We have a chance to build a folding crop spraying drone for a big farm machinery group that will sell it under its own label. They are talking about 30,000 a year, and they reopen the price every year. I want the works cost under 5,000 euros without the battery, and we'll have to give about 3 percent back each year after that. Processes and suppliers are up to you.

Their customers are contractors who drive from field to field. It carries 40 litres, or 40 kg, and hovers full for about six and a half minutes. It should put out 16 litres a minute, through outlets at least 1.4 m apart. It rides in a pickup, so folded it has to fit 850 mm wide, 1,300 long and 1,000 high, with nothing taken off. One person opens and folds it by hand, without tools. With the battery in and the tank empty it weighs 62 kg at most, so that two people can lift it. It has to take the group's own flight battery: 52.22 V, 30 Ah, 12.1 kg, body 266 x 150 x 293 mm with a guide groove up each side, dropped in from above onto contacts under its overhanging head.

It works outdoors from 0 to 45 °C, in its own spray mist, and gets hosed down every evening. The operator must see how many kilos are left in the tank, and must be able to lift the tank out for rinsing without tools. Expect clumsy landings: design for 3 g with the tank full.

# The design

**What the limits add up to**

At the limit it takes off at 62 + 40 = 102 kg, or 1,000 N. The tank sits well forward, with the battery close behind it, so the full machine balances ahead of the midpoint between the rotors. My estimate gives the front pair about 57 percent of the weight, or 285 N an arm. A third more for gusts makes 380 N. I use that for all four arms, because pitching shifts the load aft.

**Lift that still folds**

Four single rotors are the simplest layout. In a full hover at 92 kg, the mass I aim for, each of eight controllers draws about 29 A from the battery. Its motor runs below full voltage and takes about 1.3 times that, or 38 A. At 48 rpm/V a motor gives 9.55/48 = 0.2 N m/A, so that is 7.5 N m. With half as many motors each would need up to 15 N m, and the motor I can buy gives 7.5 N m without a break. Eight arms would double the fold joints. So each of four arms carries two coaxial rotors of opposite hand, and one motor design serves eight places. At 102 kg a front motor needs 7.5 x 1.11 x 1.14 = 9.5 N m, more than it gives without a break, so its heat must be tested over a full flight. The motor must grow until it gives 9.5 N m without a break, which costs mass and money. Its controller then carries 9.5 / 0.2 = 48 A, so that heat must be tested too.

The pickup decides the fold. If both pairs folded aft, the rear pods would end near y = 1,270 with the nose at -500, a length of 1.8 m. So the front arms fold back and the rear arms fold forward. The two tubes on each side then cross in plan and need height between them. I set the rear fold pins 112 mm above the front ones and cant the pins. Where the folded tubes cross, about 160 mm stays free between them. The blades swing on their own bolts and lie along the arms, so nothing comes off.

**Frame and fold joints**

Two side rails of 25 x 75 x 4 mm box extrusion join two end frames, which carry the forks. A bonded carbon body would be lighter, but at this price and volume I want sawn extrusions and die-castings. The end frames are A380, milled only where the rails seat. Screws clamp each rail end, and two 8 mm spring pins take the shear.

The arm tubes are bought carbon, 50 x 46 mm. At the root's mouth the rear tube sees 380 N x 675 mm = 257 N m over 3,480 mm³, or 74 MPa. Aluminium tubes of that size would add about 1 kg to every flight, so this is where I spend on carbon.

At the rear fold pin the moment is 380 x 0.843 = 320 N m. The root's ears stand 61.6 mm apart between centres, so each pushes on the pin with 5.2 kN. That is 65 MPa on a lined bronze bush 8 mm long. The fork's 4.05 kN makes about 80 MPa of shear in the hardened 10 mm pin at its lower end, where an M6 thread hollows it. Bending governs there: 4.05 kN x 8.7 mm = 35 N m, or about 420 MPa, so the pin's hardness must be set for fatigue. The latch turns on a second pin of the same kind.

A lever pulls a link past centre and squeezes a polyurethane buffer against the latch pin by 1.1 mm, with roughly 600 N, to be measured. At 72 mm from the fold pin that holds 43 N m. The worst twist comes to 29 N m: 15 N m when one motor of a pair runs flat out and the other stops, and up to 380 N x sin 3° x 0.728 m = 14 N m because the rotors lean sideways. Squeezed by 0.8 mm, the buffer would press with 440 N and hold 32 N m, hardly more than that. A reserve of half takes 1.5 x 29 / 0.072 = 600 N, so the lever shuts harder. The hold must still be tested at full throttle. A sprung leaf hooks the shut lever, and a Hall sensor reports it.

**Rotors**

Two 6805 bearings carry a hollow shaft. On the rear arms a fixed tube passes through the lower motor and carries hose, leads and spray head, so the liquid leaves beneath the rotors. The outlets stand about 1.62 m apart.

The blades are PA6-GF30. Carbon laminate would be stronger, but sixteen blades make 480,000 a year, and moulding is what the price allows. At 2,500 rpm a blade pulls 0.063 kg m x 262² = 4.3 kN on its eye, or 16 MPa over the net section. I estimate around 100 MPa at the edge of the hole, which is high for wet nylon. This is the part that worries me most. A thrown blade can kill, so the eye must get thicker, sized by wet nylon's fatigue strength and then spun above full speed; clamp and bolts grow with it. Thicker eyes and bigger motors push the blades further from the tubes, so the spray heads must hang lower, and the gaps between the folded arms and blades must be checked again.

A radial fan on each bell draws air through the stator. The speed controllers sit in finned die-cast cases on the tube, just inboard of the pod, where the phase leads are short.

**Tank, liquid and weighing**

The tank is blown HDPE with a 3 mm wall. It rests on three 50 kg load cells, so weighing and tool-free removal are solved together. With the arms open, you undo a strap, pull two push-in hoses and three plugs and lift it out with its pumps. Each side cell takes about 41 percent of 45 kg, or 18.5 kg. At 3 g that becomes 55 kg, so I depend on the cells' overload allowance. Held by its weight alone, the tank could lift out in rough air and fall on someone. So a 10 mm strap lies over the pumps, under the tank's floor, and closes by hand round both skids. About 4 mm of slack on each side keeps it from spoiling the weighing. A line sewn across each end shows how far to close it, because pulled tight with 50 N it would add about 9 kg to the reading. The tank can then rise some 5 mm, and its heel reaches 10 mm down behind the rear cell.

Each pump feeds one spray head through an 8 mm hose with a 5.5 mm bore. At 8 L/min the liquid runs at 5.6 m/s, and 1.54 m of hose loses about 1.05 of the 2 bar available. A 5 mm bore would lose 1.6 and leave only 0.4 for meter, valve and fittings.

**Keeping mist out**

Nose and tail are moulded ASA shells. The nose closes on foam gaskets, and cables enter through rubber that grips them. A membrane lets the barometer breathe. The tail tub drains. The fans draw mist through the motors, which need potted windings and sealed bearings, not specified yet. Each arm gets one pair of 16 mm² cables for 58 A in hover. A front pair carries about 83 A at 102 kg; its heat inside the rail must be worked out. The front pairs run inside the rails, and all of them pass the folds in braid.

**Landing gear**

Two bent tubes, 24 x 1.5 mm, form skids and legs. They stand in moulded sockets under the end frames, and two cross braces tie them together with moulded clamps.

**Order of work**

Rails, end frames and cross beam go together first, then landing gear, battery socket, tail tub and nose belly. The tank is fitted out on the bench and lowered in whole. Each arm is also built on the bench, with motors, propellers and harness, and hung on its pin. Controllers, foam pod covers, spray heads and the upper shells follow, then the tank's strap. In service an arm comes off once its fold pin is drawn and its cables are freed, and on the rear arms the hose too.

**Check**

- Folded size: met, about 750 x 1,150 x 900 mm of 850 x 1,300 x 1,000. The taller rotors have 100 mm of height to grow into.
- Mass: 52 kg is the design figure. My sum of parts with wiring is nearer 56 kg, and motors 27 percent stronger add about 2 kg. Under 62 that leaves 4 kg for thicker blade eyes, their clamps and bolts; to be weighed.
- 40 litres, or 40 kg: missed until the motors grow, because the front ones run above their continuous rating. I estimate 40.9 litres, to be tested.
- Hover time: to be tested. 1,567 Wh / 12.1 kW = 7.8 minutes to empty, so six and a half leaves about a sixth. If the empty machine weighs 58 kg with the stronger motors, it is nearer 7.1 minutes, which leaves a twelfth. At 62 kg it is 7.8 x (92/102)^1.5 = 6.7 minutes, with next to nothing left.
- 16 L/min: to be tested. The hose leaves about 0.95 bar for meter, valve and fittings, or 0.8 with water at 0 °C; their losses must be summed first.
- Outlet spacing: met, 1.62 m against 1.4.
- Battery: the 266 mm body passes between lugs 271 mm apart and slides down on two guides. Grooves, contacts and catch are my assumption, so their fit isn't shown until the group's drawing is in.
- Folding by hand without tools: no tool needed with the present rotors, but the levers' force has to be measured; to be checked again with bigger motors and thicker blade eyes, because the rear arms' lower blades fold close above the front arms.
- Tank out without tools: met; the strap opens by hand too. Whether it keeps an empty tank seated in rough air is to be tested.
- Kilos left: the cells weigh them, but the operator's display isn't in the model yet; accuracy to be tested, with the strap closed at its lines.
- Hosing, mist and 0 to 45 °C: not shown until the motors' potted windings and sealed bearings are specified; then to be tested.
- 3 g landing: not shown. Legs, sockets and frames must be worked out, and the cells' supplier must confirm 55 kg, before the test.
- Blade eyes: missed until they are thicker. How thick is still to be worked out from wet nylon's fatigue strength.
- Volume: the processes suit 30,000 a year; tools and capacity are still to be worked out, first for the blades.
- Cost: not costed, so 5,000 euros and 3 percent a year aren't shown; quotes are needed. Moulded blades, die-castings, sawn extrusions and one motor used eight times serve it.

Other weak spots: at 380 N I estimate 120 MPa in the cast roots and 110 in the end frames, against 160 at yield. The nose's first mode is perhaps 35 Hz, not far above the rotors' 20 to 28 turns a second. At full speed they reach 42 and can cross it, so the nose's mounting must be stiffened or damped. The castings' fatigue must be worked out, and both need testing before tools are cut.

**What may still fall from the sky**

Changes to the motors, the blades and the nose's mounting, and the operator's display, are not yet in the model that follows. All hold up its release.

design.py (build123d, millimetres) builds the pieces and their assembly, and ends with product, the parts list, where each made piece names the folder of its shop programs. Part 1 of 5:

FILE: design.py
"""Folding coaxial crop spraying drone, 40 litres. It stands folded, its nose toward -y and its left side toward +x."""

import functools
import math
from types import SimpleNamespace

from build123d import *


DRAFT, SLIGHT = 1.0, 0.6  # on moulded and die-cast walls; on ribs, bores and long faces
PITCH = {3: 0.5, 4: 0.7, 5: 0.8, 6: 1.0, 8: 1.25, 18: 1.0}
CLEAR = {2.9: 3.2, 3: 3.4, 3.5: 3.9, 4: 4.5, 5: 5.5, 6: 6.6}
PILOT = {2.9: 2.3, 3.5: 2.8}  # for screws that form their own thread

# Airframe. Each end frame has its origin midway between its two fold pins, and leans aft by its rake. droop: the tube against the fork.
FRONT_HINGE = SimpleNamespace(x=191, y=-228, z=481, out=-1, rake=3.5, dihedral=8, droop=8, folded=85.5, swing=-108, length=728, roll=3, leg=(-36, -50), parked=38)
REAR_HINGE = SimpleNamespace(x=194, y=340, z=593, out=1, rake=6.5, dihedral=0, droop=4, folded=-85, swing=121, length=843, roll=2.5, leg=(-48, 33), parked=56)
FORK_GAP, FLANGE, WEB, EYE_R, FRAME_MIDDLE, FRAME_WAIST, FRAME_BACK = 72, 7, 3, 14, 60, 36, 20
FORK, FORK_RIBS = FORK_GAP / 2 + FLANGE, [(-13, 58), (-27, 58)]
RAIL_IN, RAIL_W, RAIL_H, RAIL_WALL, RAIL_SLOPE, RAIL_TOP = 143, 25, 75, 4, 11, 565
RAIL_MID, RAIL_OUT, RAIL_SKEWS = RAIL_IN + RAIL_W / 2, RAIL_IN + RAIL_W, [RAIL_SLOPE + h.rake for h in (FRONT_HINGE, REAR_HINGE)]
LUG_T, LUG_L, LUG_BLEND, RAIL_GAP, KEY_HOLE = 7, 80, 5, 28, 12  # the frames' lugs for the rails, and the holes that their screws' heads pass
LUG_SCREWS = {-1: [(37, -16), (37, 26), (72, -7), (72, 26)], 1: [(-37, 16), (-37, -33), (-72, 5), (-72, -33)]}
LUG_DOWELS, DOWEL = {-1: [(52, -13), (57, 26)], 1: [(-52, 12), (-57, -33)]}, (8, 12)  # they carry the arms' pitching moment in shear
BEAM_Y, BEAM_W, BEAM_H, BEAM_PORTS = 112, 20, 36, (-10, -26)  # cross beam behind the tank
CELL_Y, CELL_W, CELL_H, CELL_T, CELL_TIP, CELL_REACH, CELL_GAP = -5, 36, 16, 6, 139, -63, 1.5  # load cells
CELL_HEAD, REAR_HEAD = 160, (BEAM_Y - 7, BEAM_Y + 9)  # the outer edge of a side cell's head; the front and back of the rear cell's
GUIDE_AT = (-112, -36)  # battery guides

# Arms
TUBE_D, TUBE_BORE, TUBE_START = 50, 46, 70
ARM_OFFSET, MOTOR_TILT = 30, 2.5  # tube beside the fold pin, motors against the tube
ROOT_D, ROOT_END, COLLAR_D, COLLAR_START, ROOT_EARS, EAR_T, EAR_R = 58, 168, 63, 128, 69.6, 8, 17
PIN_D, PIN_PLAY, PIN_HEAD = 10, 0.05, (17, 3)
BUSH = (12, 18, 1)  # flanged plain bearings in the root's ears: seat, flange, its thickness
LATCH_PIN, LINK_L, HANDLE_L, HANDLE_PIN_D = (24, -72), 92, 62, 5
LINK_H, HANDLE_H, LINK_WALL, HANDLE_WALL, SPACER = (44, 31), (24, 17), 3, 2.4, (14, 10.2, 15)  # heights at the pin and at the end; a spacer on each side centres the link in the fork
TOE, TOE_PAST, TOE_T, CATCH_H, UNDERCUT, CATCH_R = 18, 6.5, 3.5, 11.5, 8, 6  # the handle's toe and the root's catch
BUFFER, STOP_HEAD, STOP_STUD, TAKE_UP = (12, 8), 4, 12, 1.1  # the stop bolt is set so that the shut latch squeezes its buffer by the take-up, about 600 N
STOP_BLOCK, LOCK_NUT, OVER_CENTRE = (44.5, 52), 3.2, 0.5  # the arm gives so many degrees more as the handle passes centre
SAFETY_AT, SAFETY_T, SAFETY_W, SAFETY_R, SAFETY_PEG, SAFETY_BITE = (129, -63), 0.3, 9, 2.4, -8, 1.3  # the leaf that hooks the shut handle
SAFETY_HEEL, SAFETY_REACH, SAFETY_H, SAFETY_TAB, SAFETY_FLARE = -12, 15, 20, 6, 35
MAGNET_X, MAGNET, SENSOR_L, SENSOR_TIP = 43, (6, 3), 12, 34.5  # the Hall switch that reports a shut latch
CRADLE_X, CRADLE_DROP, CRADLE_W, LINER_T, LINER_W, LINER_LIP = 240, 66, 18, 5.5, 10, 12.5

# Motor pods. z runs from the middle of the pod out along a rotor's axis.
CAGE_L, CAGE_W, CAGE_WALL, CAGE_DECK, CAGE_SEAT, CAGE_EAR, CAGE_SLIT = 62, 62, 4, (35, 43), 56, (43, 9), 3
CAGE_BORE, CAGE_STOCK, CAGE_STEP = TUBE_D + 0.1, 0.5, 44  # the bore, and the walls down to the step, are machined from the extrusion
MOTOR_SCREW, COVER_SCREW = (19, 50.5), (-23, 38.5)
COVER_ROWS = [(0, 7, 79, 77), (33, 7, 79, 77), (37, 7, 78.5, 76.5), (41, 6, 77, 75), (73, 0, 60, 59.5)]  # z, middle, half length, half width
BEARING_D, BEARING_BORE, BEARING_W, HUB_TOP = 37, 25, 7, 103  # 6805
CLIP_GROOVE = 23.9  # DIN 471 for a shaft of 25
STATOR_D, STATOR_H, STATOR_BORE, STATOR_Z, SLOTS, POLES = 100, 33, 70, 74, 36, 42
BELL_D, BELL_BORE, BELL_TOP, CAP_TOP, SHAFT_BORE = 112, 107, 112, 118, 20
FAN_D, FAN_Z, FAN_T, VANES, FAN_SCREW_R = 136, 110, 1.5, 28, 34
VENT_R, SPOKES = (27, 50), (32, 10)  # the cap's windows, and its spokes along and across the blades
BLADE_R, BOSS_TOP, WASHER_T, BLADE_ROOT = 45, 122, 1.5, (36, 12)
WAVE, WAVE_GAP = (18, 0.8, 1.9), 1.5  # the spring washer, DIN 137 A: outside, thickness, free height; it presses with about 200 N
BOLT_L, BOLT_SUNK, BOLT_THREAD = 25, 2.5, 8  # the blade bolt's shoulder stands in the cap and in the clamp
BLADE_Z = BOSS_TOP + WASHER_T + BLADE_ROOT[1] / 2
CLAMP_Z, CLAMP_TOP, CLAMP_D, CLAMP_SCREW_R = BOSS_TOP + 2 * WASHER_T + BLADE_ROOT[1] + WAVE_GAP, BOSS_TOP - BOLT_SUNK + BOLT_L, 47, 18
SWEPT_D = 1375
FLUTE_Y, FLUTE_W, FLUTE_END = (4, 10.9), 2.6, 76  # narrow flutes along the pull core the thick root from below
# Along the blade: leading edge, trailing edge, thickness, pitch angle, rise
BLADE_ROWS = [(2, 17, -17, 9.2, 0, 0), (30, 17.5, -18.5, 7.8, 2, 0), (62, 20.5, -27, 5.9, 6, 0), (105, 26, -43, 5.8, 12, -1), (160, 29, -53, 6, 15, 0),
              (240, 28, -50, 5.7, 13.5, 0), (330, 25, -43, 5.2, 11.5, 0), (420, 21, -35, 4.4, 9.5, 0), (510, 17, -28, 3.6, 8, 0),
              (585, 12, -22, 2.8, 7, -1), (SWEPT_D / 2 - BLADE_R, 2, -18, 2, 6, -5)]

# Speed controllers, one on each side of the tube
ESC_X, ESC_H, ESC_Y, ESC_WALL, FIN_H, FIN_PITCH, FINS = (-190, -74), 60, (31, 50), 2.2, 7, 6, 15
ESC_MID, ESC_EAR, ESC_BOARD, ESC_HOLES, PAD_T = sum(ESC_X) / 2, 34, (110, 54), [(-24, 21), (-24, -21)], 1.5
PAD_FREE, ESC_POSTS = 2, [(28.5, 22.5), (28.5, -11.2)]  # the thermal pad before it is squeezed, and the posts that press the board on it
LID_LIP, SEALANT_T = 1.4, 0.5  # the lid's lip stands in the case, in a bead of silicone
LAND_X, LAND_PITCH, SUPPLY_Y, PHASE_Y, SIGNAL_Y, LEAD_D = 49, 8, -7.4, 13.6, -21.1, 5.5  # where the leads leave the board
SADDLE_RIBS, SADDLE_EAR = (-170, -94), 35
BOARD_T, MAIN_BOARD, POWER_BOARD, MAIN_HOLES = 1.6, (100, 80), (120, 80), [(x, y) for x in (-45, 45) for y in (-35, 35)]

VOLTS, HOVER_AMPS = 52.22, 29  # the battery, and what each motor draws in hover with a full tank
NODE_NETS, TRUNK_NETS = "GND CAN2_H CAN2_L", "GND CAN1_H CAN1_L CAN2_H CAN2_L STANDBY"  # from pin 2 on; pin 1 is the branch's own 12 V

# Lances, in the frame of the pod
SPINDLE_D, SPINDLE_BORE, SPINDLE_END = 18, 14, -205  # fixed tube through the lower motor
NUT_Z, LANCE_TOP, LANCE_W, LANCE_WALL = (-150, -170), -170, 18, 2.5
ATOMIZER_X, ATOMIZER_D, ATOMIZER_Z, DISC_D = -90, 46, (-312, -384), 78
VALVE_Z, SPRAY_HOSE, ARM_HOSE, PUMP_HOSE = -268, (13, 8), 8, 12  # the arm's hose has a bore of 5.5
PEG_Z, PEG_D = -198, 6  # a peg in each shell stands in the spindle's cross hole
PUSH_IN = 16  # how deep a hose stands in a push-in fitting, ISO 14743
LANCE_SCREWS = [(13.5, PEG_Z), (-14, PEG_Z), (-39, -262), (-52, -316)]

# Landing gear
LEG_D, LEG_WALL, LEG_BEND, BRACE_D, LEG_SPLAY = 24, 1.5, 54, 20, 9.5
SOCKET_L, SOCKET_EAR, SOCKET_T, SOCKET_BOLT, LEG_STUB, TUBE_PLAY = 56, 25, 6, -44, 112, 0.25
SOCKET_W, SOCKET_WALL = 31.6, 3
KNEES, BRACE_Z = [(-337, 124), (487, 112)], (257, 290)
SKID = [(229, -296, 20), (229, -205, 20), (217, -82, 92), (217, 244, 92), (229, 338, 20), (229, 432, 20)]
FEET_Y, TEE_SCREWS, FOOT_SCREW = (-243, 378), [(23, 17), (19, -18), (-18, 3)], 15.5

# Shells, in the frames' coordinates. A facet is a point, its bearing from straight ahead toward the left, and its rise.
SHELL_WALL, RIM = 2.4, 48
SEAM = ((0, -224, 32), 0, -21.5)
CHIN_FACET, BACK_FACET, FLANK = ((0, -200, -80), 0, -88.5), ((0, -42, RIM), 180, -1.5), ((143, -224, RIM), 87.5, 3)
NOSE = [((0, -320, 0), 0, 0), ((0, -237, 66), 0, 84), FLANK, (*FLANK[:2], -3), CHIN_FACET, ((136, -150, -76), 87, -45),
        BACK_FACET, (*BACK_FACET[:2], 3), ((106, -78, RIM), 135, -1.5), ((106, -78, RIM), 135, 3)]
LAMP, LAMP_SIZE = ((106, -262, 32), 24, -4), (57, 29)
# Across the face: x, y of its brow, height of the brow's upper and of its lower edge, y at the chin
FACE_ROWS = [(0, -267, 52, 38, -215), (24, -267, 52, 38, -215), (46, -269, 53, 32, -215), (74, -280, 56, 12, -217), (96, -269, 57, 10, -216), (118, -260, 59, 9, -211),
             (140, -250, 61, 9, -203), (162, -240, 61, 9, -193)]
UPPER_EYE, LOWER_EYE, BROW_R, JOWL_R = ((63, -223, 82), 0, 20), ((106, -222, -86), 0, -35), 10, 13
BROW = [((63, -260, 82), 0, 0), ((63, -219, 92.5), 0, 84), ((73, -222, 85), 80, 18), ((53, -222, 85), -84, 25), ((63, -128, 96), 180, 35), ((63, -200, 50), 0, -90)]
JOWL = [((106, -270, -80), 0, 0), ((106, -214, -99), 0, -88.5), ((120, -220, -85), 86, -5), ((92, -220, -85), -86, -12), ((106, -168, -99), 180, -62), ((106, -228, -71), 0, 82)]
RADAR_AT, RADAR_D, RADAR_BAND, RADAR_H = (0, -161, 101), 102, 26, 152
TURRET_FLARE, FOREHEAD = 15, [((0, -233, 66), 0, 33), ((0, -190, 95), 0, 86), ((63, -200, 85), 90, 10), ((0, -150, 90), 180, 10), ((0, -200, 54), 0, -90)]
JOINT, JOINT_FOAM, JOINT_W = 1, 1.5, 3.5  # the room between the nose's shells, which their ears set, and the gaskets in it
BROW_SCREW, BAR_T, BAR_R, BAR_BEHIND, BAR_TOP, BAR_EYE_R = (76, -192, 83), 1.5, 2, 9.5, 67, 9.5  # the bar that ties the upper cameras together
BACK = [((0, -100, 82), 0, 84), ((0, 22, RIM), 180, 4), ((100, 0, RIM), 90, 4), ((0, -135, RIM), 0, 4), ((0, 0, 20), 0, -90)]
SHOULDER = [((110, 10, 115), 0, 77), ((118, 27, 118), 0, 90), FLANK, ((143, 0, 102), 78, 45), ((76, 0, 104), -80, 42), ((150, 76, RIM), 220, 8),
            ((140, 42, 113), 180, 30), ((110, -205, RIM), 0, 10), ((110, 0, 20), 0, -90)]
TAIL = [((0, 40, 66), 180, 87), ((0, 133, RIM + 4), 180, 52), ((0, 133, RIM), 180, 8), ((0, 133, RIM), 180, -12), ((0, -17, RIM), 0, 3), ((0, -17, RIM), 0, -3),
        ((172, 40, RIM), 90, 12), ((172, 40, RIM), 90, -32), ((158, 114, RIM), 135, 25), ((158, 114, RIM), 135, -28), ((0, 60, -64), 0, -90)]
HAUNCH = [((150, 0, 84), 0, 90), ((130, 70, 82), 180, 68), ((179, 0, RIM), 92, 8), ((96, 20, 80), -90, 35), ((158, -48, RIM), 0, 8), ((137, -26, RIM), -62, 4),
          ((110, -15, RIM), -20, 4), ((160, 102, RIM), 135, 25), ((130, 120, RIM), 180, 20), ((130, 0, 25), 0, -90)]
DECK = [((0, 26, 71), 0, 90), ((69, 26, 71), 90, 30), ((0, -5, 71), 0, 30), ((0, 57, 71), 180, 30), ((0, 26, 54), 0, -90)]
RTK_AT, RTK_D, RTK_H = (148, 4, 84), 44, 36
NOSE_EARS, TAIL_EARS, MASK_EARS = [(150, -172), (152, -132)], [(70, 138), (150, 129)], [(146.5, 32), (75, -85)]
BELLY_BOLTS, TAIL_BOLTS = [(x, z) for x in (-60, 60) for z in (-56.5, 19.5)], [(-70, 22), (70, 22)]
BOOT_AT, BOOT_L, BOOT_D = ((104.6, -79.4, -27), 135, -1.5), 50, 34
TRUNK_D, COAX_D, COAX_APART, SENSOR_LEAD_D, PAYLOAD_D = 7, 1.4, 3, 3.2, 16  # the cables that are sealed where they enter the nose
NOSE_VENT_Z, NOSE_VENT_BORE, NOSE_VENT_D, NOSE_VENT_T = -44, 16, 24, 0.3  # the barometer's way to the open air, in the nose's back wall
RADAR_RING, GIMBAL_RING = (85, 2), (10, 1.5)  # O-rings, ISO 3601
BOARDS_AT, POWER_BOARD_AT = [(-53, -132, -68), (53, -132, -68)], (0, 60, -55)
VIDEO_H, VIDEO_EAR, VIDEO_ROW, VIDEO_PORTS = 16, 1.5, -0.5, (-15, 15, -30, 30, 0)  # the video unit on the nose's back wall
CAMERA_AT, AERIAL_AT = (0, -172, -138), (112, -112)
BUS_Y, BUS_Z, BUS_BOLT, BUS_STUD, BUSBAR = 30, 15, 30, 56, (130, 18, 3)
BAY_X, BAY_PLAY, SKIRT_T, COAX_Y = 112, 0.3, 1.2, 28  # the tub's walls meet the cable seals, and a skirt in the hood stands on them
BAY_SIDE = [(BAY_X, -30), (BAY_X, 46, 6), (200, 155)]
DRAINS, TUB_PORTS = [(x, 100) for x in (-80, 0, 80)], [(88, 52), (-88, 52), (88, 72)]  # in the tub's floor; the pumps' and the radar's cables leave by the ports
SOCKET_TOP, DECK_TOP, DECK_ROOM, DECK_GASKET_T = 72, DECK[0][0][2], 2, 3  # the hood's deck squeezes a gasket round the battery socket
FUSE_AT, FUSE_SPAN, FUSE_TAG = (0, 48, 40), 52, 0.8
SEAL_X, SEAL_T, SEAL_HOLES = BAY_X - 2, 10, [(20, 21, 15), (25, 1, 15), (16, -20, 6.8)]  # front arm, rear arm and trunk
MOUNT_H = 5.5
PLUG_D, PLUG_T, PLUG_HOLES = TUBE_BORE + 0.2, 10, [(7, -8, 10.4), (-7, 8, 10.4)]  # in the end of each tube
BUSH_X, BUSH_HOLES = 380, [(0, -6, 15), (0, 12, 7.8)]  # from the fold pin; cables and hose

# Tank
TANK_WALL, TANK_HALF, TANK_BACK, TANK_FLOOR, TANK_BLEND = 3, CELL_TIP - 1, 97, 231, 2.4
TANK_TOP = [((0, 0, 800), 0, 90), ((199, 0, 680), 90, 0), ((199, 40, 622), 100, -42), ((0, 161, 680), 180, 0), ((186, 134, 680), 125, 0), ((0, -198, 650), 0, 0), ((86, -198, 650), 43, 0)]
# Across the roof: x, y of its front and of its back, and how far the shoulder has fallen
ROOF_ROWS = [(0, -198, 161, 0), (40, -198, 161, 0), (80, -198, 161, 0), (112, -198, 161, 0), (140, -168, 163, 4), (168, -140, 163, 18), (196, -114, 152, 41), (224, -90, 138, 72)]
FLOOR_SLOPE = ((0, -5, TANK_FLOOR), 0, -69)
TANK_FOOT = [((TANK_HALF, 0, 500), 90, 0), ((TANK_HALF, 0, 350), 90, -11), ((0, -195, 500), 0, 0), ((0, TANK_BACK, 500), 180, 0), ((0, 0, TANK_FLOOR), 0, -90),
             FLOOR_SLOPE, ((110, -166, 500), 43, 0), ((0, 0, 640), 0, 90)]
HEEL = [((0, REAR_HEAD[1] + 0.5, 0), 0, 0), ((0, REAR_HEAD[1] + 19, CELL_H), 180, -10), ((70, 0, CELL_H), 90, -30), ((0, 0, 6), 0, -90), ((0, 0, 40), 0, 90)]  # in the rails' frame
NECK_AT, NECK_LEAN, NECK_D, NECK_H = (87, 42, 768), 9, 113, 19
SEAT_D, SEAT_FLARE, SEAT_BLEND = 120, 18, 8
BAND_Z, BAND_H, BAND_T, BAND_GAP, BAND_SCREW, BAND_EAR, BAND_SLIT = -6, 14, 2.8, 1.6, 64, 4, -90
CLASP_D, CLASP_R, CLASP_REACH, CLASP_BITE, CAP_RIM, CAP_RIM_D = 1.6, 2.4, 30, 0.9, 3, 132  # the clasp's hump stands so many degrees round the neck, so deep in a notch of the cap's rim
LUG_Z, LUG_ARC, CAP_TURN, GASKET, GASKET_T, GASKET_ROOM = 6, 22, 36, (NECK_D + 5, NECK_D - 9), 4, 2.8  # the cap's bayonet and its foam gasket
SUMP_Y, SUMP_D, SUMP_H = 38, 52, 18
PUMP_AT, PUMP_L, PUMP_H, VOLUTE_D = (44, 84, 202), 94, (-19, 24), 52
STAND_X, STAND_W, STAND_SOLE, STAND_TOP, STAND_TIP = 86, 20, 174, (14, 86), (58, 82)  # the feet that carry the pumps, and that the tank stands on when it is lifted out
BOSS_Y, BOSS_H, BOSS_PLATE = (30, 48), 13, 2.4  # the bosses for the feet are welded on, so that no screw goes through the wall
GAUGE_UP, PORT_D, SPIGOT_D = 40, 25, 20  # the ports for the level sensor, so far up the floor's slope, and the strainer
TANK_WAY = [(0, 0, 260), (0, -24, 50), (0, 0, 150)]  # the moves that lift it out
STRAP_Y, STRAP_EDGE, STRAP_Z, STRAP_T = (86.5, 96.5), 139, 228.5, 1.5  # the strap runs level over the pumps, and from their outer ends down to the skids


# Geometry


def sin(angle):
    return math.sin(math.radians(angle))


def cos(angle):
    return math.cos(math.radians(angle))


def tan(angle):
    return math.tan(math.radians(angle))


X, Y, Z = Vector(1, 0, 0), Vector(0, 1, 0), Vector(0, 0, 1)
HERE, FLIP = Location(), Rot(X=180)
ADD, CUT, APART = Mode.ADD, Mode.SUBTRACT, Mode.PRIVATE


def spot(frame, *point):
    return (frame * Pos(*point)).position


def way(frame, direction):
    return spot(frame, Vector(direction)) - frame.position


def facing(bearing, rise):
    return Vector(sin(bearing) * cos(rise), -cos(bearing) * cos(rise), sin(rise))


def on(facet):
    """The frame that stands on a facet, x level."""
    point, bearing, rise = facet
    return Plane(point, (cos(bearing), sin(bearing), 0), facing(bearing, rise)).location


def seat(point, out):
    """The frame of a screw whose head bears at point and looks along out."""
    return Plane(point, z_dir=out).location


def across(frame):
    """The same frame on the other side of the aircraft; its y is reversed."""
    other = lambda v: Vector(-v.X, v.Y, v.Z)
    return Plane(other(frame.position), other(way(frame, X)), other(way(frame, Z))).location


def pair(frame):
    return [frame, across(frame)]


def each(frames, places):
    return [frame * place for frame in frames for place in places]


def ring(radius, count, start=0):
    return [(radius * cos(start + 360 * k / count), radius * sin(start + 360 * k / count)) for k in range(count)]


def rect(u0, u1, v0, v1, radius=0):
    return [(u0, v0, radius), (u1, v0, radius), (u1, v1, radius), (u0, v1, radius)]


def doubled(half, about="u"):
    """A symmetric outline from its half."""
    return half + [(-u, v, *r) if about == "u" else (u, -v, *r) for u, v, *r in half[::-1]]


def corner(before, point, after, radius):
    """Start, middle, end and centre of the arc that rounds a corner."""
    a, b = (before - point).normalized(), (after - point).normalized()
    half, inward = a.get_angle(b) / 2, (a + b).normalized()
    centre = point + inward * (radius / sin(half))
    return point + a * (radius / tan(half)), centre - inward * radius, point + b * (radius / tan(half)), centre


def sketch(outline, axis="Z", level=0, inset=0):
    """The face inside an outline of (u, v) or (u, v, corner radius), square to an axis."""
    place = {"X": lambda p: Vector(level, p.X, p.Y), "Y": lambda p: Vector(p.X, level, p.Y), "Z": lambda p: Vector(p.X, p.Y, level)}[axis]
    points, count = [Vector(*p[:2]) for p in outline], len(outline)
    sense = math.copysign(1, sum(points[k - 1].cross(points[k]).Z for k in range(count)))
    normals = [Z.cross(points[k] - points[k - 1]).normalized() * sense for k in range(count)]
    turns = list(zip(normals, normals[1:] + normals[:1]))
    points = [p + (a + b) * (inset / (1 + a.dot(b))) for p, (a, b) in zip(points, turns)]
    stops = []
    for k, (given, (a, b)) in enumerate(zip(outline, turns)):
        radius = given[2] - inset * sense * math.copysign(1, a.cross(b).Z) if given[2:] and given[2] else 0
        stops.append([place(p) for p in (corner(points[k - 1], points[k], points[(k + 1) % count], max(radius, 0.3))[:3] if radius else [points[k]])])
    edges = []
    for before, here in zip(stops[-1:] + stops, stops):
        edges += [Edge.make_line(before[-1], here[0])] if (before[-1] - here[0]).length > 1e-5 else []
        edges += [Edge.make_three_point_arc(*here)] if here[1:] else []
    return Face(Wire(edges))


# Features: each adds to, or cuts from, the part being built


def prism(outline, axis, start, end, draft=0, mode=ADD, at=HERE, inset=0):
    """An extrusion that narrows by draft from start to end."""
    if not draft:
        return extrude(at * sketch(outline, axis, start, inset), end - start, way(at, {"X": X, "Y": Y, "Z": Z}[axis]), mode=mode)
    return loft([at * sketch(outline, axis, level, inset + abs(level - start) * tan(draft)) for level in (start, end)], ruled=True, mode=mode)


def parted(outline, axis, low, middle, high, draft=DRAFT, mode=ADD, at=HERE):
    """An extrusion that narrows both ways from its parting."""
    return loft([at * sketch(outline, axis, level, abs(level - middle) * tan(draft)) for level in (low, middle, high)], ruled=True, mode=mode)


def turned(profile, at=HERE, mode=ADD):
    """A profile of (r, z) revolved about z."""
    return revolve(at * sketch(profile, "Y"), Axis(at.position, way(at, Z)), mode=mode)


def peg(start, along, d, length, draft=0, mode=ADD):
    return turned([(0, 0), (d / 2, 0), (d / 2 - length * tan(draft), length), (0, length)], seat(start, along), mode)


def hole(start, along, d, depth, draft=0):
    return peg(start, along, d, depth, draft, CUT)


def drilled(seats, d, depth, lead=0):
    """A hole under each screw's head, begun lead above it."""
    for at in seats:
        hole(spot(at, 0, 0, lead), way(at, -Z), d, depth + lead)


def tapped(seats, d, start, end):
    """A blind thread from start to end below each screw's head, and the core hole beyond it."""
    for at in seats:
        hole(spot(at, 0, 0, -start), way(at, -Z), d, end - start)
        hole(spot(at, 0, 0, -end), way(at, -Z), d - PITCH[d], 2 * PITCH[d])


def sleeve(outer, bore, low, high, at=HERE, mode=ADD):
    return turned(rect(bore / 2, outer / 2, low, high), at, mode)


def beyond(point, normal, size=900):
    """All that lies on one side of a plane."""
    return Plane(point, z_dir=normal) * Pos(-size, -size) * Solid.make_box(2 * size, 2 * size, size)


def mirrored(facets):
    return [((-x, y, z), -bearing, rise) for (x, y, z), bearing, rise in facets]


def symmetric(facets):
    return facets + mirrored([f for f in facets if f[1] % 180])


def faceted(facets, radius, inset=0):
    """A block cut to its facets, with every edge rounded; with inset, the same block that much smaller all round."""
    block = Pos(-1000, -1000, -1000) * Solid.make_box(2000, 2000, 2000)
    for point, bearing, rise in facets:
        normal = facing(bearing, rise)
        block = block.cut(beyond(Vector(point) - normal * radius, normal, 4000)).solid()
    return block.offset_3d([], radius - inset, kind=Kind.ARC)


def eased(points):
    """Twice as many points, on the smooth curve that the given ones guide."""
    for _ in range(3):
        inner = [q for a, b, c in zip(points, points[1:], points[2:]) for q in ((a + b * 6 + c) / 8, (b + c) / 2)]
        points = [points[0], (points[0] + points[1]) / 2, *inner, points[-1]]
    return points[::4]


def flowing(rows, profile, inset=0):
    """A smooth body, lofted across the aircraft. profile gives the (y, z) that guide a row's section; with inset, the skin that much further in."""
    sections = [[Vector(s * x, y, z) for y, z in profile(*sizes)] for s, half in ((-1, rows[:0:-1]), (1, rows)) for x, *sizes in half]
    net, wires = list(zip(*(eased(line) for line in zip(*map(eased, sections))))), []
    for i, row in enumerate(net):
        points = []
        for k, p in enumerate(row):
            along, over = row[min(k + 1, len(row) - 1)] - row[max(k - 1, 0)], net[min(i + 1, len(net) - 1)][k] - net[max(i - 1, 0)][k]
            out = over.cross(along).normalized()
            points.append(p - Vector(0, out.Y, out.Z) * (inset / (1 - out.X**2)))
        wires.append(Wire([Edge.make_spline(points, parameters=list(range(len(points)))), Edge.make_line(points[-1], points[0])]))
    return Solid.make_loft(wires)


def crowned(block, body, radius):
    """What a block and a flowing body share, with the edge between their skins rounded."""
    with BuildPart() as shared:
        add(block)
        add(body, mode=Mode.INTERSECT)
        fillet(shared.faces().filter_by(GeomType.BSPLINE).sort_by(SortBy.AREA)[-1].edges(), radius)
    return shared.part


def blended(first, *others):
    """One body of several; each further one is given with the radius that blends it in."""
    with BuildPart() as whole:
        add(first)
        for body, radius in others:
            add(body)
            if radius:
                fillet(whole.edges(Select.NEW), radius)
    return whole.part


def bent(points, radius, d, bore=0):
    """A tube through the points, with a bend at each."""
    edges, last = [], points[0]
    for before, point, after in zip(points, points[1:], points[2:]):
        start, middle, end, _ = corner(before, point, after, radius)
        edges += [Edge.make_line(last, start), Edge.make_three_point_arc(start, middle, end)]
        last = end
    plane = Plane(points[0], z_dir=points[1] - points[0])
    return sweep(Face(Wire.make_circle(d / 2, plane), [Wire.make_circle(bore / 2, plane)] if bore else []), Wire(edges + [Edge.make_line(last, points[-1])]))


def other_hand(part, plane=Plane.XZ):
    with BuildPart() as other:
        mirror(part, plane)
    return other.part


# Skeleton

FRONT, REAR = (Pos(0, h.y, h.z) * Rot(X=-h.rake) for h in (FRONT_HINGE, REAR_HINGE))
RAILS = Pos(0, 0, RAIL_TOP) * Rot(X=RAIL_SLOPE)  # midway between the rails' top faces
NECK = Pos(NECK_AT) * Rot(Y=NECK_LEAN)


def fork(hinge):
    """The left fold pin, in its end frame."""
    return Pos(hinge.x, 0, 0) * Rot(Y=-hinge.dihedral)


def knuckle(hinge):
    """The fold pin as the root sees it."""
    return Rot(Y=-hinge.droop) * Pos(0, ARM_OFFSET, 0)


def latch_pin(hinge):
    """The latch pin beside a fold pin."""
    return Rot(Z=hinge.folded + hinge.swing) * Pos(LATCH_PIN[0], -hinge.out * LATCH_PIN[1], 0)


def sensor_seat(hinge):
    """The Hall switch in a left root: it looks from the tube's axis at the magnet of the shut handle."""
    x, y, z = spot(knuckle(hinge), LATCH_PIN[0] + LINK_L + MAGNET_X, LATCH_PIN[1] + 6, 0)
    return seat((x, 0, 0), (0, y, z)) * Pos(0, 0, SENSOR_TIP)


def leg_seat(hinge):
    """The left leg socket's place under its end frame."""
    return fork(hinge) * Pos(0, 0, -FORK) * Rot(X=hinge.out * SLIGHT) * Pos(*hinge.leg)


def arm(name, frame, hinge, left, blades):
    """The frames of one arm. blades: how far each of its four blades is turned from the tube's line."""
    rear, side = hinge is REAR_HINGE, (lambda f: f) if left else across
    turn = FLIP if rear else HERE
    pin = frame * fork(hinge)
    root = pin * Rot(Z=hinge.folded) * turn * knuckle(hinge).inverse()
    cage = root * turn * Pos(hinge.length, 0, 0) * Rot(X=hinge.roll)
    link = side(pin * latch_pin(hinge) * turn * Rot(Z=hinge.parked)) * (HERE if left else FLIP)
    along = way(root, X)
    cradle = Pos(root.position + along * ((CRADLE_X - root.position.X) / along.X)) * Rot(X=-hinge.rake - hinge.droop) * (HERE if rear else FLIP)
    sign = 1 if left else -1
    return SimpleNamespace(name=name, hinge=hinge, rear=rear, left=left, sign=sign, pin=side(pin), latch=side(pin * latch_pin(hinge)), root=side(root), cage=side(cage),
                           knuckle=side(root * knuckle(hinge)) * (HERE if left else FLIP), sensor=side(root * sensor_seat(hinge)),
                           pod=side(cage * Rot(Y=-MOTOR_TILT)), link=link, handle=link * Pos(LINK_L, 0, 0), cradle=side(cradle), blades=[sign * b for b in blades])


FRONT_BLADES, REAR_BLADES = (5.5, -0.5, -3, -7), (4, -2, 2, -4)
ARMS = [arm("front right", FRONT, FRONT_HINGE, False, FRONT_BLADES), arm("front left", FRONT, FRONT_HINGE, True, FRONT_BLADES),
        arm("rear left", REAR, REAR_HINGE, True, REAR_BLADES), arm("rear right", REAR, REAR_HINGE, False, REAR_BLADES)]
PODS, LANCES = [a.pod for a in ARMS], [a.pod for a in ARMS if a.rear]
MOTORS, CONTROLLERS = each(PODS, [HERE, FLIP]), each([a.cage for a in ARMS], [HERE, FLIP])
PINS, KNUCKLES = [frame for a in ARMS for frame in (a.pin, a.latch)], [a.knuckle for a in ARMS]


def blade(number):
    """One of the sixteen blades: its rotor, its hand (1 turns anticlockwise seen from above), its place, and the angle that spreads it."""
    a, lower = ARMS[number // 4], number // 2 % 2
    side = (1 - 2 * (number % 2)) * (-1 if lower else 1)
    heading = 180 + a.blades[2 * lower + (side * a.sign < 0)]
    return SimpleNamespace(rotor=number // 2, hand=(-1) ** (number // 4 + lower), spread=180 - 90 * side - heading,
                           at=a.pod * Pos(0, side * BLADE_R, -BLADE_Z if lower else BLADE_Z) * Rot(Z=heading))


BLADES = [blade(k) for k in range(16)]


def leg(frame, hinge, knee):
    """A left leg's top, first bend and knee."""
    socket = frame * leg_seat(hinge)
    bend = spot(socket, 0, 0, -LEG_STUB)
    return [spot(socket, 0, 0, -0.1), bend, Vector(bend.X + math.dist(knee, (bend.Y, bend.Z)) * tan(LEG_SPLAY), *knee)]


def tee(points, height):
    """Where a brace meets a left leg: x along the brace, the leg in the x-z plane."""
    up = points[1] - points[2]
    return Plane(points[2] + up * ((height - points[2].Z) / up.Z), -X, (0, up.Y, up.Z)).location


LEGS = [leg(FRONT, FRONT_HINGE, KNEES[0]), leg(REAR, REAR_HINGE, KNEES[1])]
HOOP = LEGS[0] + [Vector(p) for p in SKID] + LEGS[1][::-1]
SOCKETS = pair(FRONT * leg_seat(FRONT_HINGE)) + pair(REAR * leg_seat(REAR_HINGE))
TEES = [frame for points, height in zip(LEGS, BRACE_Z) for frame in pair(tee(points, height))]
BRACES = [Pos(0, t.position.Y, t.position.Z) for t in TEES[::2]]
BRACE_HALF = [round(t.position.X - LEG_D / 2 - 3) for t in TEES[::2]]
FEET = each([frame for y in FEET_Y for frame in pair(Pos(SKID[0][0], y, SKID[0][2]) * Rot(Z=90))], [HERE, FLIP])
HANGER_DROP = 108
HANGER = BRACES[1] * Pos(76, 0, 0) * Rot(X=-36) * Rot(Y=-90)  # z along the brace toward the right, the radar toward -x
RADARS = [FRONT * Pos(RADAR_AT), HANGER * Pos(-HANGER_DROP, 0, 0)]
LAMPS, BOOTS = pair(FRONT * on(LAMP)), pair(FRONT * on(BOOT_AT))
EYES = pair(FRONT * on(UPPER_EYE)) + pair(FRONT * on(LOWER_EYE))
CHIN = on(CHIN_FACET)  # the nose's underside: y runs forward, z down
GUIDES = pair(REAR * Pos(RAIL_IN, *GUIDE_AT))
CELLS = pair(RAILS * Pos(RAIL_OUT, CELL_Y, 0))
PUMPS, STANDS = pair(Pos(PUMP_AT)), [Pos(x, 0, 0) for x in (STAND_X, -STAND_X)]
GAUGE = on(FLOOR_SLOPE) * Pos(0, GAUGE_UP, 0)
BANDS = [NECK * Rot(Z=angle) for angle in (BAND_SLIT, BAND_SLIT + 180)]
TIE_MOUNTS = {name: Plane((RAIL_MID, y, -RAIL_H), Y, -Z).location for name, y in (("fore", -140), ("mid", -80), ("aft", 55), ("pump", 150), ("tail", 255))}
TIE_MOUNTS["hose"] = Plane((RAIL_OUT, 258, -62), (0, cos(10), sin(10)), X).location
ESC_BOARD_AT = Pos(ESC_MID, ESC_Y[1] - 3 - PAD_T, 0) * Rot(X=90)

# Screw seats, in the frame of the piece that they hold

RAIL_SEATS, DOWEL_SEATS = ({out: [seat((RAIL_IN + RAIL_WALL, y, z), X) for y, z in places] for out, places in lugs.items()} for lugs in (LUG_SCREWS, LUG_DOWELS))
RAIL_DOWELS = each([FRONT], DOWEL_SEATS[-1]) + each([REAR], DOWEL_SEATS[1])
BEAM_SEATS = [seat((RAIL_IN + RAIL_WALL, BEAM_Y, z), X) for z in BEAM_PORTS]
SOCKET_SEATS = [seat((x, 0, -SOCKET_T), -Z) for x in (-SOCKET_EAR, SOCKET_EAR)]
SOCKET_BOLT_SEAT = seat((SOCKET_W / 2 + 0.02, 0, SOCKET_BOLT), X)
CRADLE_SEATS = [seat((RAIL_OUT - CRADLE_X + 4, y, -CRADLE_DROP), X) for y in (-15.5, 15.5)]
GUIDE_SEATS = [seat((-4, y, 0), -X) for y in (-22, 22)]
CELL_SEATS = [seat((CELL_T, y, -14), X) for y in (-10, 10)]
STAND_SEATS, MOTOR_FOOT_SEAT = [seat((0, y, TANK_FLOOR - BOSS_H - 3), -Z) for y in BOSS_Y], seat((0, 73, PUMP_AT[2] + PUMP_H[0] - 3), -Z)
BAND_SEAT = seat((BAND_SCREW, BAND_EAR, BAND_Z), Y)
REAR_CELL_SEATS = [seat((x, BEAM_Y, 5), Z) for x in (-28, 28)]
METER_SEATS = [seat((x, BEAM_Y, -BEAM_H - 5), -Z) for x in (-52, 52)]
ROOT_SEAT = seat((ROOT_END - 7, -COLLAR_D / 2, 0), -Y)
STOP_SEAT, SAFETY_SEAT = seat((STOP_BLOCK[0], LATCH_PIN[1], 0), -X), Plane((*SAFETY_AT, 0), X, -Y).location
STOP_BOLT = seat((LATCH_PIN[0] + PIN_D / 2 - TAKE_UP + BUFFER[1] + STOP_HEAD, LATCH_PIN[1], 0), -X)
MAGNET_SEAT = seat((MAGNET_X, 6 - MAGNET[1], 0), Y)
CLOCK_SEAT = seat((0, -CAGE_W / 2, 0), -Y)  # its tip stands in the tube and sets the pod's roll
CAGE_SEATS = [seat((x, CAGE_EAR[0] - 5.5, CAGE_EAR[1]), Z) for x in (-20, 20)]
MOTOR_SEATS = [seat((x, s * CAGE_W / 2, MOTOR_SCREW[1]), Y * s) for s in (1, -1) for x in (-MOTOR_SCREW[0], MOTOR_SCREW[0])]
COVER_SEATS = [seat((COVER_SCREW[0], CAGE_W / 2 + 5, s * COVER_SCREW[1]), Y) for s in (1, -1)]
CLAMP_SEATS = [seat((x, y, CLAMP_TOP - 3.5), Z) for x, y in ring(CLAMP_SCREW_R, 4, 45)]
FAN_SEATS = [seat((x, 0, CAP_TOP + FAN_T), Z) for x in (-FAN_SCREW_R, FAN_SCREW_R)]
BLADE_SEATS = [Pos(0, y, 0) for y in (BLADE_R, -BLADE_R)]
SADDLE_SEATS = [seat((x, 3.8, SADDLE_EAR), Y) for x in SADDLE_RIBS]
CASE_SEATS = [seat((ESC_MID, ESC_Y[0] + 3, z), Y) for z in (-ESC_EAR, ESC_EAR)]
ESC_BOARD_SEATS = [ESC_BOARD_AT * Pos(x, y, BOARD_T) for x, y in ESC_HOLES]
LANCE_SEATS = [seat((x, 3.2, z), Y) for x, z in LANCE_SCREWS]
ATOMIZER_SEATS = [Pos(ATOMIZER_X, 0, z) * Rot(Z=60) * seat((r, 0, 0), X) for r, z in ((ATOMIZER_D / 2 + 1.5, -334.5), (ATOMIZER_D / 2, -368))]
TEE_SEATS = [seat((x, 4.2, z), Y) for x, z in TEE_SCREWS]
FOOT_SEAT = seat((0, 3.2, FOOT_SCREW), Y)
RADAR_HOLES = ring(36, 3, 60)
BELLY_BACK = on(BACK_FACET)
BELLY_SEATS = [BELLY_BACK * Pos(x, z - RIM, -SHELL_WALL) * FLIP for x, z in BELLY_BOLTS]
VIDEO = BELLY_BACK * Pos(0, BELLY_BOLTS[1][1] - RIM, -SHELL_WALL) * FLIP
NOSE_VENT = BELLY_BACK * Pos(0, NOSE_VENT_Z - RIM, -SHELL_WALL) * FLIP
NOSE_SEATS, TAIL_SEATS = ([seat((s * x, y, RIM + 3), Z) for x, y in ears for s in (1, -1)] for ears in (NOSE_EARS, TAIL_EARS))
BROW_SEATS = [seat((s * BROW_SCREW[0], *BROW_SCREW[1:]), Z) for s in (1, -1)]
TUB_SEATS = [seat((x, y, -FORK + y * tan(SLIGHT) - 4), -Z) for x, y in TAIL_BOLTS]
GIMBAL_PORT = CHIN * Pos(0, -31, 0)
GIMBAL_SEATS = [GIMBAL_PORT * Pos(x, 0, 3.5) for x in (-28, 28)]
AERIALS = [CHIN * Pos(s * AERIAL_AT[0], CHIN_FACET[0][1] - AERIAL_AT[1], 0) for s in (1, -1)]
PLUG_SEATS = [seat((x, -WEB / 2, 0), -Y) for x in (-30, 30)]
BUS_SEATS = [seat((x, BUS_Y + BUSBAR[2], z), Y) for z in (BUS_Z, -BUS_Z) for x in (-BUS_BOLT, 0, BUS_BOLT)]
FUSE_SEATS = [seat(Vector(FUSE_AT) + (s * FUSE_SPAN / 2, FUSE_TAG, 0), Y) for s in (1, -1)]
DECK_SEATS = [seat((x, 26, DECK_TOP), Z) for x in (-61, 61)]
DRAIN_SEATS, PORT_SEATS = ([seat((x, y, TAIL[-1][0][2]), -Z) for x, y in places] for places in (DRAINS, TUB_PORTS))
STUD_SEATS = [seat((x, BUS_Y + BUSBAR[2], z), Y) for z in (BUS_Z, -BUS_Z) for x in (-BUS_STUD, BUS_STUD)]


def seam_y(z):
    return SEAM[0][1] + (z - SEAM[0][2]) * tan(SEAM[2])


MASK_SEATS = [seat((s * x, seam_y(z) - 3.6, z), -Y) for x, z in MASK_EARS for s in (1, -1)]


# Airframe


def frame_band(hinge, low, high, reach):
    """The front view of an end frame between two heights over its middle line, out to reach beyond the fold pins."""
    def line(level):
        tip = spot(fork(hinge), reach, 0, level)
        return [(tip.X, tip.Z)] + [(FRAME_MIDDLE, tip.Z - (tip.X - FRAME_MIDDLE) * tan(hinge.dihedral))] * bool(hinge.dihedral)
    return doubled(line(low)[::-1] + line(high))


def end_frame_casting(hinge):
    """An I-beam, deeper on the side away from the tank, that ends in two forks; its flanges blend into the lugs that reach along the rails."""
    out, latch = hinge.out, latch_pin(hinge).position
    deep = abs(latch.Y) + 11
    with BuildPart() as frame:
        for s in (1, -1):
            eye = spot(fork(hinge), 0, 0, s * (FORK - FLANGE / 2)).X
            foot = [(eye + latch.X - 14, out * deep, 9), (eye - 72, out * FRAME_WAIST, 20)] if s > 0 else [(eye - 52, out * deep, 12), (eye - 74, out * 54, 12), (eye - 82, out * FRAME_WAIST, 3)]
            gusset = [(RAIL_IN - 11, -out * FRAME_BACK, 16), (RAIL_IN - 4, -out * 46), (RAIL_IN - 3, -out * 46), (RAIL_IN + 1, -out * FRAME_BACK, 12)]
            plan = doubled(gusset + [(eye + EYE_R - 0.3, -out * EYE_R, 12), (eye + EYE_R, 0), (eye + latch.X + 11, out * deep, 10)] + foot)
            rows = [sketch(frame_band(hinge, s * (FORK_GAP / 2 + abs(y) * tan(DRAFT)), s * (FORK - abs(y) * tan(SLIGHT)), 30), "Y", out * y) for y in (-50, 0, 95)]
            add(loft(rows, ruled=True, mode=APART) & prism(plan, "Z", -90, 90, mode=APART))
        for x, length in FORK_RIBS:
            rib = prism(rect(x - 1.8, x + 1.8, FORK - 3, FORK + 1.2), "Y", 0, out * length, SLIGHT, APART, fork(hinge))
            add([rib, rib.mirror(Plane.YZ)])
        parted(frame_band(hinge, -FORK + 2, FORK - 2, RAIL_IN - hinge.x - 8), "Y", -WEB / 2, 0, WEB / 2)
        drop = (RAIL_IN - hinge.x) * tan(hinge.dihedral)
        for s in (1, -1):
            parted(rect(s * (RAIL_IN - LUG_T - 0.5), s * (RAIL_IN + 1), drop - FORK + 0.5, drop + FORK - 1), "Y", -out * LUG_L, 0, out * 3, SLIGHT)
            prism(rect(s * 118, s * (RAIL_IN - 3), drop - FORK + 3, drop + FORK - 5), "Y", -WEB / 2, WEB / 2)
        if out < 0:
            for at in BELLY_SEATS:
                end = spot(at, 0, 0, -SHELL_WALL)
                peg((end.X, 0, end.Z), -Y, 10, -end.Y - 0.1, SLIGHT)
    return frame.part


def end_frame(hinge):
    with BuildPart() as frame:
        add(end_frame_casting(hinge))
        for s in (1, -1):
            prism(rect(s * RAIL_IN, s * (RAIL_IN + 20), -hinge.out * (RAIL_GAP - LUG_BLEND), -hinge.out * (LUG_L + 9), LUG_BLEND), "Z", -70, 70, mode=CUT)
        for at in pair(fork(hinge)) + pair(fork(hinge) * latch_pin(hinge)):
            drilled([at], PIN_D, FORK + 1, FORK + 1)
        drilled([s for at in RAIL_SEATS[hinge.out] for s in pair(at)], 6, 13)
        drilled([s for at in DOWEL_SEATS[hinge.out] for s in pair(at)], DOWEL[0], 13)
        drilled(each(pair(leg_seat(hinge)), SOCKET_SEATS), 5, 14)
        if hinge.out < 0:
            tapped(BELLY_SEATS, 4, 1, 13)
        else:
            drilled(PLUG_SEATS, CLEAR[5], 4, 1)
            drilled(TUB_SEATS, 5, 12)
    return frame.part


def make_front_frame():
    return end_frame(FRONT_HINGE)


def make_rear_frame():
    return end_frame(REAR_HINGE)


def rail_ends():
    """Where the rails' middle line meets the planes of their two cuts."""
    ends = [RAILS.inverse() * frame * Pos(0, -h.out * RAIL_GAP, 0) for frame, h in ((FRONT, FRONT_HINGE), (REAR, REAR_HINGE))]
    return [round(e.position.Y - (RAIL_H / 2 + e.position.Z) * tan(skew), 1) for e, skew in zip(ends, RAIL_SKEWS)]


def rail_holes():
    """The left rail's screws: those that pass its inner wall into the frames' lugs, and those that it takes in the thread of a wall."""
    back = RAILS.inverse()
    threads = each([back * a.cradle for a in ARMS if a.left], [s * Pos(0, 0, -4) for s in CRADLE_SEATS])
    threads += each([back * GUIDES[0]], [s * Pos(0, 0, -4) for s in GUIDE_SEATS]) + each([back * CELLS[0]], [s * Pos(0, 0, -CELL_T) for s in CELL_SEATS])
    return each([back * FRONT], RAIL_SEATS[-1]) + each([back * REAR], RAIL_SEATS[1]), threads


def make_left_rail():
    lugs, threads = rail_holes()
    with BuildPart() as rail:
        section = rect(RAIL_IN, RAIL_OUT, -RAIL_H, 0, 3)
        prism(section, "Y", -300, 400)
        prism(section, "Y", -300, 400, mode=CUT, inset=RAIL_WALL)
        for end, skew, s in zip(rail_ends(), RAIL_SKEWS, (-1, 1)):
            add(beyond((0, end, -RAIL_H / 2), Vector(0, cos(skew), -sin(skew)) * s), mode=CUT)
        drilled(lugs, CLEAR[6], RAIL_WALL)
        drilled(each([RAILS.inverse()], RAIL_DOWELS), DOWEL[0], RAIL_WALL)
        drilled(BEAM_SEATS, CLEAR[5], RAIL_WALL)
        drilled([at * Pos(0, 0, RAIL_W - RAIL_WALL) for at in lugs + BEAM_SEATS], KEY_HOLE, RAIL_WALL + 1)
        drilled(threads, 4, RAIL_WALL + 1)
    return rail.part


def make_right_rail():
    return other_hand(make_left_rail(), Plane.YZ)


BEAM_SECTION = rect(BEAM_Y - BEAM_W / 2, BEAM_Y + BEAM_W / 2, -BEAM_H, 0)
BEAM_FLUTES = [rect(BEAM_Y + s * 4.5, BEAM_Y + s * 14, -BEAM_H + 4, -4) for s in (1, -1)]

def make_cross_beam():
    with BuildPart() as beam:
        prism(BEAM_SECTION, "X", -RAIL_IN, RAIL_IN)
        for flute in BEAM_FLUTES:
            prism(flute, "X", -RAIL_IN, RAIL_IN, mode=CUT)
        tapped([s for at in BEAM_SEATS for s in pair(at)], 5, RAIL_WALL, RAIL_WALL + 10)
        tapped(REAR_CELL_SEATS + METER_SEATS, 5, 5, 14)
    return beam.part


def guide_lead(inset=0):
    """The slope that leads the battery in from above."""
    normal = Vector(-2, 0, 1).normalized()
    return beyond(Vector(-15, 0, 24) - normal * inset, normal)


def make_battery_guide():
    """A tongue for the groove in the battery's side; the groove's end rests on it."""
    with BuildPart() as guide:
        prism(rect(-30, 30, -26, 26, 5), "X", 0, -4, DRAFT)
        prism(rect(-10, 10, -24, 24, 4), "X", -4, -19, DRAFT)
        add([guide_lead(), prism(rect(-7, 7, -21, 21, 2), "X", 0, -16, DRAFT, APART) - guide_lead(3)], mode=CUT)
        drilled(GUIDE_SEATS, CLEAR[4], 5)
    return guide.part


JAW = TUBE_D / 2 + LINER_T - 0.3
LINER_OUTLINE = doubled([(-JAW, JAW, JAW - 0.1), (LINER_LIP, JAW)], "v")


def make_arm_cradle():
    jaw, foot, tip = JAW, RAIL_OUT - CRADLE_X, LINER_LIP + 4
    shape = [(tip, jaw, 4), (-jaw, jaw, jaw - 0.1), (-jaw, -jaw, jaw - 0.1), (tip, -jaw, 4), (tip, -jaw - 9, 4), (-20, -jaw - 11, 20),
             (foot + 1, -CRADLE_DROP - 11), (foot + 1, -CRADLE_DROP + 11), (-jaw - 10, -24, 20), (-jaw - 9, jaw + 9, jaw + 7), (tip, jaw + 9, 4)]
    with BuildPart() as cradle:
        parted(shape, "Y", -CRADLE_W / 2, 0, CRADLE_W / 2, SLIGHT)
        for s in (1, -1):
            prism(shape, "Y", s * CRADLE_W / 2, s * 1.5, SLIGHT, CUT, inset=3)
        parted(rect(foot, foot + 4, -CRADLE_DROP - 13, -CRADLE_DROP + 14), "Y", -22, 0, 22, SLIGHT)
        drilled(CRADLE_SEATS, CLEAR[4], 5, 1)
    return cradle.part


def make_cradle_liner():
    """Rubber lips that close behind the folded arm's tube."""
    with BuildPart() as liner:
        prism(LINER_OUTLINE, "Y", -LINER_W / 2, LINER_W / 2)
        hole((0, -LINER_W / 2, 0), Y, 2 * (JAW - LINER_T), LINER_W)
    return liner.part


# Landing gear


def make_left_hoop():
    with BuildPart() as hoop:
        bent(HOOP, LEG_BEND, LEG_D, LEG_D - 2 * LEG_WALL)
        for socket in SOCKETS[::2]:
            hole(spot(socket, -LEG_D, 0, SOCKET_BOLT), way(socket, X), CLEAR[5], 2 * LEG_D)
    return hoop.part


def make_right_hoop():
    return other_hand(make_left_hoop(), Plane.YZ)


def socket_skin(inset=0):
    rows = [(inset, 35), (SOCKET_BOLT - 5, 23), (inset - SOCKET_L, 17.5 + inset * 0.6)]
    half = lambda z: SOCKET_W / 2 + (z - SOCKET_BOLT) * tan(SLIGHT)
    return loft([sketch(rect(-half(z), half(z), -y, y, 12), level=z, inset=inset) for z, y in rows], ruled=True, mode=APART)


def socket_pockets():
    """They core the ears from above."""
    return [prism([(s * x, t * y, 1) for x, y in ((16.5, 4), (16.5, 17), (28, 6.5))], "Z", 0, -2.6, DRAFT, APART) for s in (1, -1) for t in (1, -1)]


def socket_moulding():
    """A closed taper; ribs inside it carry the tube."""
    with BuildPart() as socket:
        add(socket_skin())
        prism(doubled(doubled([(11, 27), (SOCKET_EAR + 7, 7, 8)], "v")), "Z", 0, -SOCKET_T, DRAFT)
        ribs = [prism(rect(x - 0.8, x + 0.8, -40, 40), "Z", 4, -SOCKET_L, -0.5, APART) for x in (-5, 5)] + [prism(rect(-20, 20, -4.5, 4.5), "Z", 4, -SOCKET_L, -SLIGHT, APART)]
        add([socket_skin(SOCKET_WALL) - ribs, *socket_pockets()], mode=CUT)
        hole((0, 0, 0), -Z, LEG_D - 0.2, SOCKET_L, SLIGHT)
        drilled(SOCKET_SEATS, CLEAR[5], SOCKET_T)
    return socket.part


def make_leg_socket():
    with BuildPart() as socket:
        add(socket_moulding())
        hole((0, 0, 0), -Z, LEG_D + TUBE_PLAY, SOCKET_L)
        hole((-20, 0, SOCKET_BOLT), X, CLEAR[5], 40)
    return socket.part


def brace(half):
    with BuildPart() as tube:
        sleeve(BRACE_D, BRACE_D - 2 * LEG_WALL, -half, half, Rot(Y=90))
    return tube.part


def make_front_brace():
    return brace(BRACE_HALF[0])


HANGER_SEAT = seat((0, 14, 14), Y)


def make_rear_brace():
    with BuildPart() as tube:
        add(brace(BRACE_HALF[1]))
        drilled([BRACES[1].inverse() * HANGER * HANGER_SEAT], CLEAR[5], 30)
    return tube.part


def tee_bores():
    up = Vector(sin(LEG_SPLAY), 0, cos(LEG_SPLAY))
    return [peg(up * -30, up, LEG_D, 60, mode=APART), peg((0, 0, 0), X, BRACE_D, 50, mode=APART)]


def tee_half(side, boss, bore):
    """Half of the clamp that joins a brace to a leg."""
    up = Vector(sin(LEG_SPLAY), 0, cos(LEG_SPLAY))
    with BuildPart() as half:
        turned([(0, -24), (LEG_D / 2 + 3, -23.5), (LEG_D / 2 + 3, 23.5), (0, 24)], seat((0, 0, 0), up))
        turned([(0, 0), (BRACE_D / 2 + 3, 0), (BRACE_D / 2 + 3, 43.5), (0, 44)], Rot(Y=90))
        prism([(-24, -4, 4), (0, -22), (24, -24, 4), (34, 0), (28, 22, 4), (0, 23), (-24, 10, 4)], "Y", 0, side * 3.2, DRAFT)
        for x, z in TEE_SCREWS:
            peg((x, 0, z), Y * side, 8, boss, DRAFT)
        add(beyond((0, side * 0.2, 0), Y * -side), mode=CUT)
        add(tee_bores(), mode=CUT)
        for x, z in TEE_SCREWS:
            hole((x, 0, z), Y * side, bore - 0.1, 16, -SLIGHT)
            hole((x, side * boss, z), Y * side, 7, 12, -DRAFT)
    return half.part


def make_tee_cap():
    return tee_half(1, 4.2, CLEAR[3.5])


def make_tee_body():
    return tee_half(-1, 10, PILOT[3.5])


def make_foot_half():
    """Two of these clamp the skid; each takes the other's screw."""
    with BuildPart() as half:
        turned([(0, -11.3), (LEG_D / 2 + 3, -11), (LEG_D / 2 + 3, 11), (0, 11.3)], Rot(Y=90))
        prism(rect(-8, 8, 0, SKID[0][2], 3), "Y", 0.2, 3.2, DRAFT)
        prism(rect(-5, 5, -SKID[0][2], 0, 3), "Y", 0.2, 7, DRAFT)
        add(beyond((0, 0.2, 0), -Y), mode=CUT)
        hole((-15, 0, 0), X, LEG_D, 30)
        hole((0, 0, FOOT_SCREW), Y, CLEAR[2.9], 4)
        hole(FOOT_SEAT.position, Y, 5.8, 12, -DRAFT)
        hole((0, 0, -FOOT_SCREW), Y, PILOT[2.9], 12)
    return half.part


HANGER_SHAPE = doubled([(20, 17, 14), (-HANGER_DROP + 22, 46, 30), (-HANGER_DROP - 46, 46, 44)], "v")


def hanger_moulding():
    with BuildPart() as hanger:
        prism(HANGER_SHAPE, "Z", -10, 0, DRAFT)
        prism(HANGER_SHAPE, "Z", -10, -3, DRAFT, CUT, inset=3)
        turned([(0, -10), (13.9, -10), (14.1, 0), (13.8, 24), (0, 24)])
        hole((0, 0, -10), Z, BRACE_D - 0.2, 40, SLIGHT)
        hole((-HANGER_DROP, 0, -5), Z, 24, 6)
        for x, y in RADAR_HOLES:
            hole((x - HANGER_DROP, y, -5), Z, CLEAR[4], 6)
    return hanger.part


def make_radar_hanger():
    with BuildPart() as hanger:
        add(hanger_moulding())
        hole((0, 0, -10), Z, BRACE_D + TUBE_PLAY, 40)
        drilled([HANGER_SEAT], CLEAR[5], 30, 1)
    return hanger.part


# Arm folds


EAR_PLAN, EAR_BROW = [(-20, -ARM_OFFSET - 12), (-20, EAR_R - 1), (13, EAR_R - 1, 15), (32, -12, 40), (58, -ARM_OFFSET), (56, -ARM_OFFSET - 12)], -8


def root_casting(hinge):
    """A socket for the tube, two ears for the fold pin, a block for the stop bolt, a ramp that the link lies on, a catch for the handle's toe and a pad for the safety catch."""
    catch, rest, at = LATCH_PIN[0] + LINK_L - TOE, LATCH_PIN[1] - TOE_PAST - 0.2, knuckle(hinge)
    with BuildPart() as root:
        turned([(0, -25), (ROOT_D / 2 - 1, -25), (ROOT_D / 2 - 1, 55), (ROOT_D / 2, 62), (ROOT_D / 2, COLLAR_START - 4), (COLLAR_D / 2, COLLAR_START),
                (COLLAR_D / 2, ROOT_END - 1), (COLLAR_D / 2 - 2, ROOT_END), (0, ROOT_END)], Plane.YZ.location)
        plan = prism(EAR_PLAN, "Z", -50, 50, mode=APART, at=at)
        for ear in along_ears(hinge, ear_section):
            add(ear & plan)
        prism(rect(STOP_BLOCK[0] - 0.2, STOP_BLOCK[1], -7, 7, 1), "Y", -46, rest + 0.5, SLIGHT, at=at)
        prism(rect(catch - 5.3, catch + 1.4, -9, 9, 1), "Y", -44, LATCH_PIN[1] - CATCH_H, SLIGHT, at=at)
        ramp = [(STOP_BLOCK[1] - 2, -48), (STOP_BLOCK[1] - 2, -66), (catch - 42, -66), (catch - 22, rest), (catch - 13.5, rest), (catch - 4.5, LATCH_PIN[1] - CATCH_H), (catch - 4.5, -48)]
        add(prism(ramp, "Z", -5, 5, mode=APART, at=at) & prism(rect(0, catch, -2.4, 2.4), "Y", -48, -90, DRAFT, APART, at))
        prism(rect(SAFETY_HEEL, 4.5, -4, 4, 2), "Z", 0, -22, -SLIGHT, at=at * SAFETY_SEAT)
        peg(spot(at * SAFETY_SEAT, SAFETY_PEG, 0, 0), -Y, 3.1, 1.5, 3)
        root_mouth(hinge)
        add(root_core(hinge), mode=CUT)
    return root.part


def ear_back(lean):
    """Across an ear's back, from the socket's crown up to the brow, where the socket's axis lies lean below the fork's middle."""
    crown, outer = ROOT_D / 2 + 0.4 - lean, ROOT_EARS / 2 + 0.6
    return [(-ARM_OFFSET, crown), (-19, crown + 0.25), (-14, crown + 0.3 * max(outer - crown, 1.2)), (EAR_BROW, outer)]


def ear_section(lean):
    back, inner = ear_back(lean), ROOT_EARS / 2 - EAR_T
    crown, outer = back[0][1], back[-1][1]
    return [(-ARM_OFFSET, crown - 13), (-ARM_OFFSET - 9, crown - 3.4), *back, (EAR_R, outer - 0.35), (EAR_R, inner), (-8, inner - 0.35), (-13, inner - 2.7 - lean / 2), (-12, crown - 13)]


def along_ears(hinge, section):
    return [loft([knuckle(hinge) * sketch([(y, s * z) for y, z in section(s * x * tan(hinge.droop))], "X", x) for x in (-19, 59)], ruled=True, mode=APART) for s in (1, -1)]


def root_mouth(hinge):
    prism([(0.7 - EAR_R, -70), (-EAR_R, -ARM_OFFSET), (0.7 - EAR_R, EAR_R - 1.5, 14), (4, EAR_R - 0.9), (4, 30), (-60, 30), (-60, -70)], "Z", -50, 50, mode=CUT, at=knuckle(hinge))
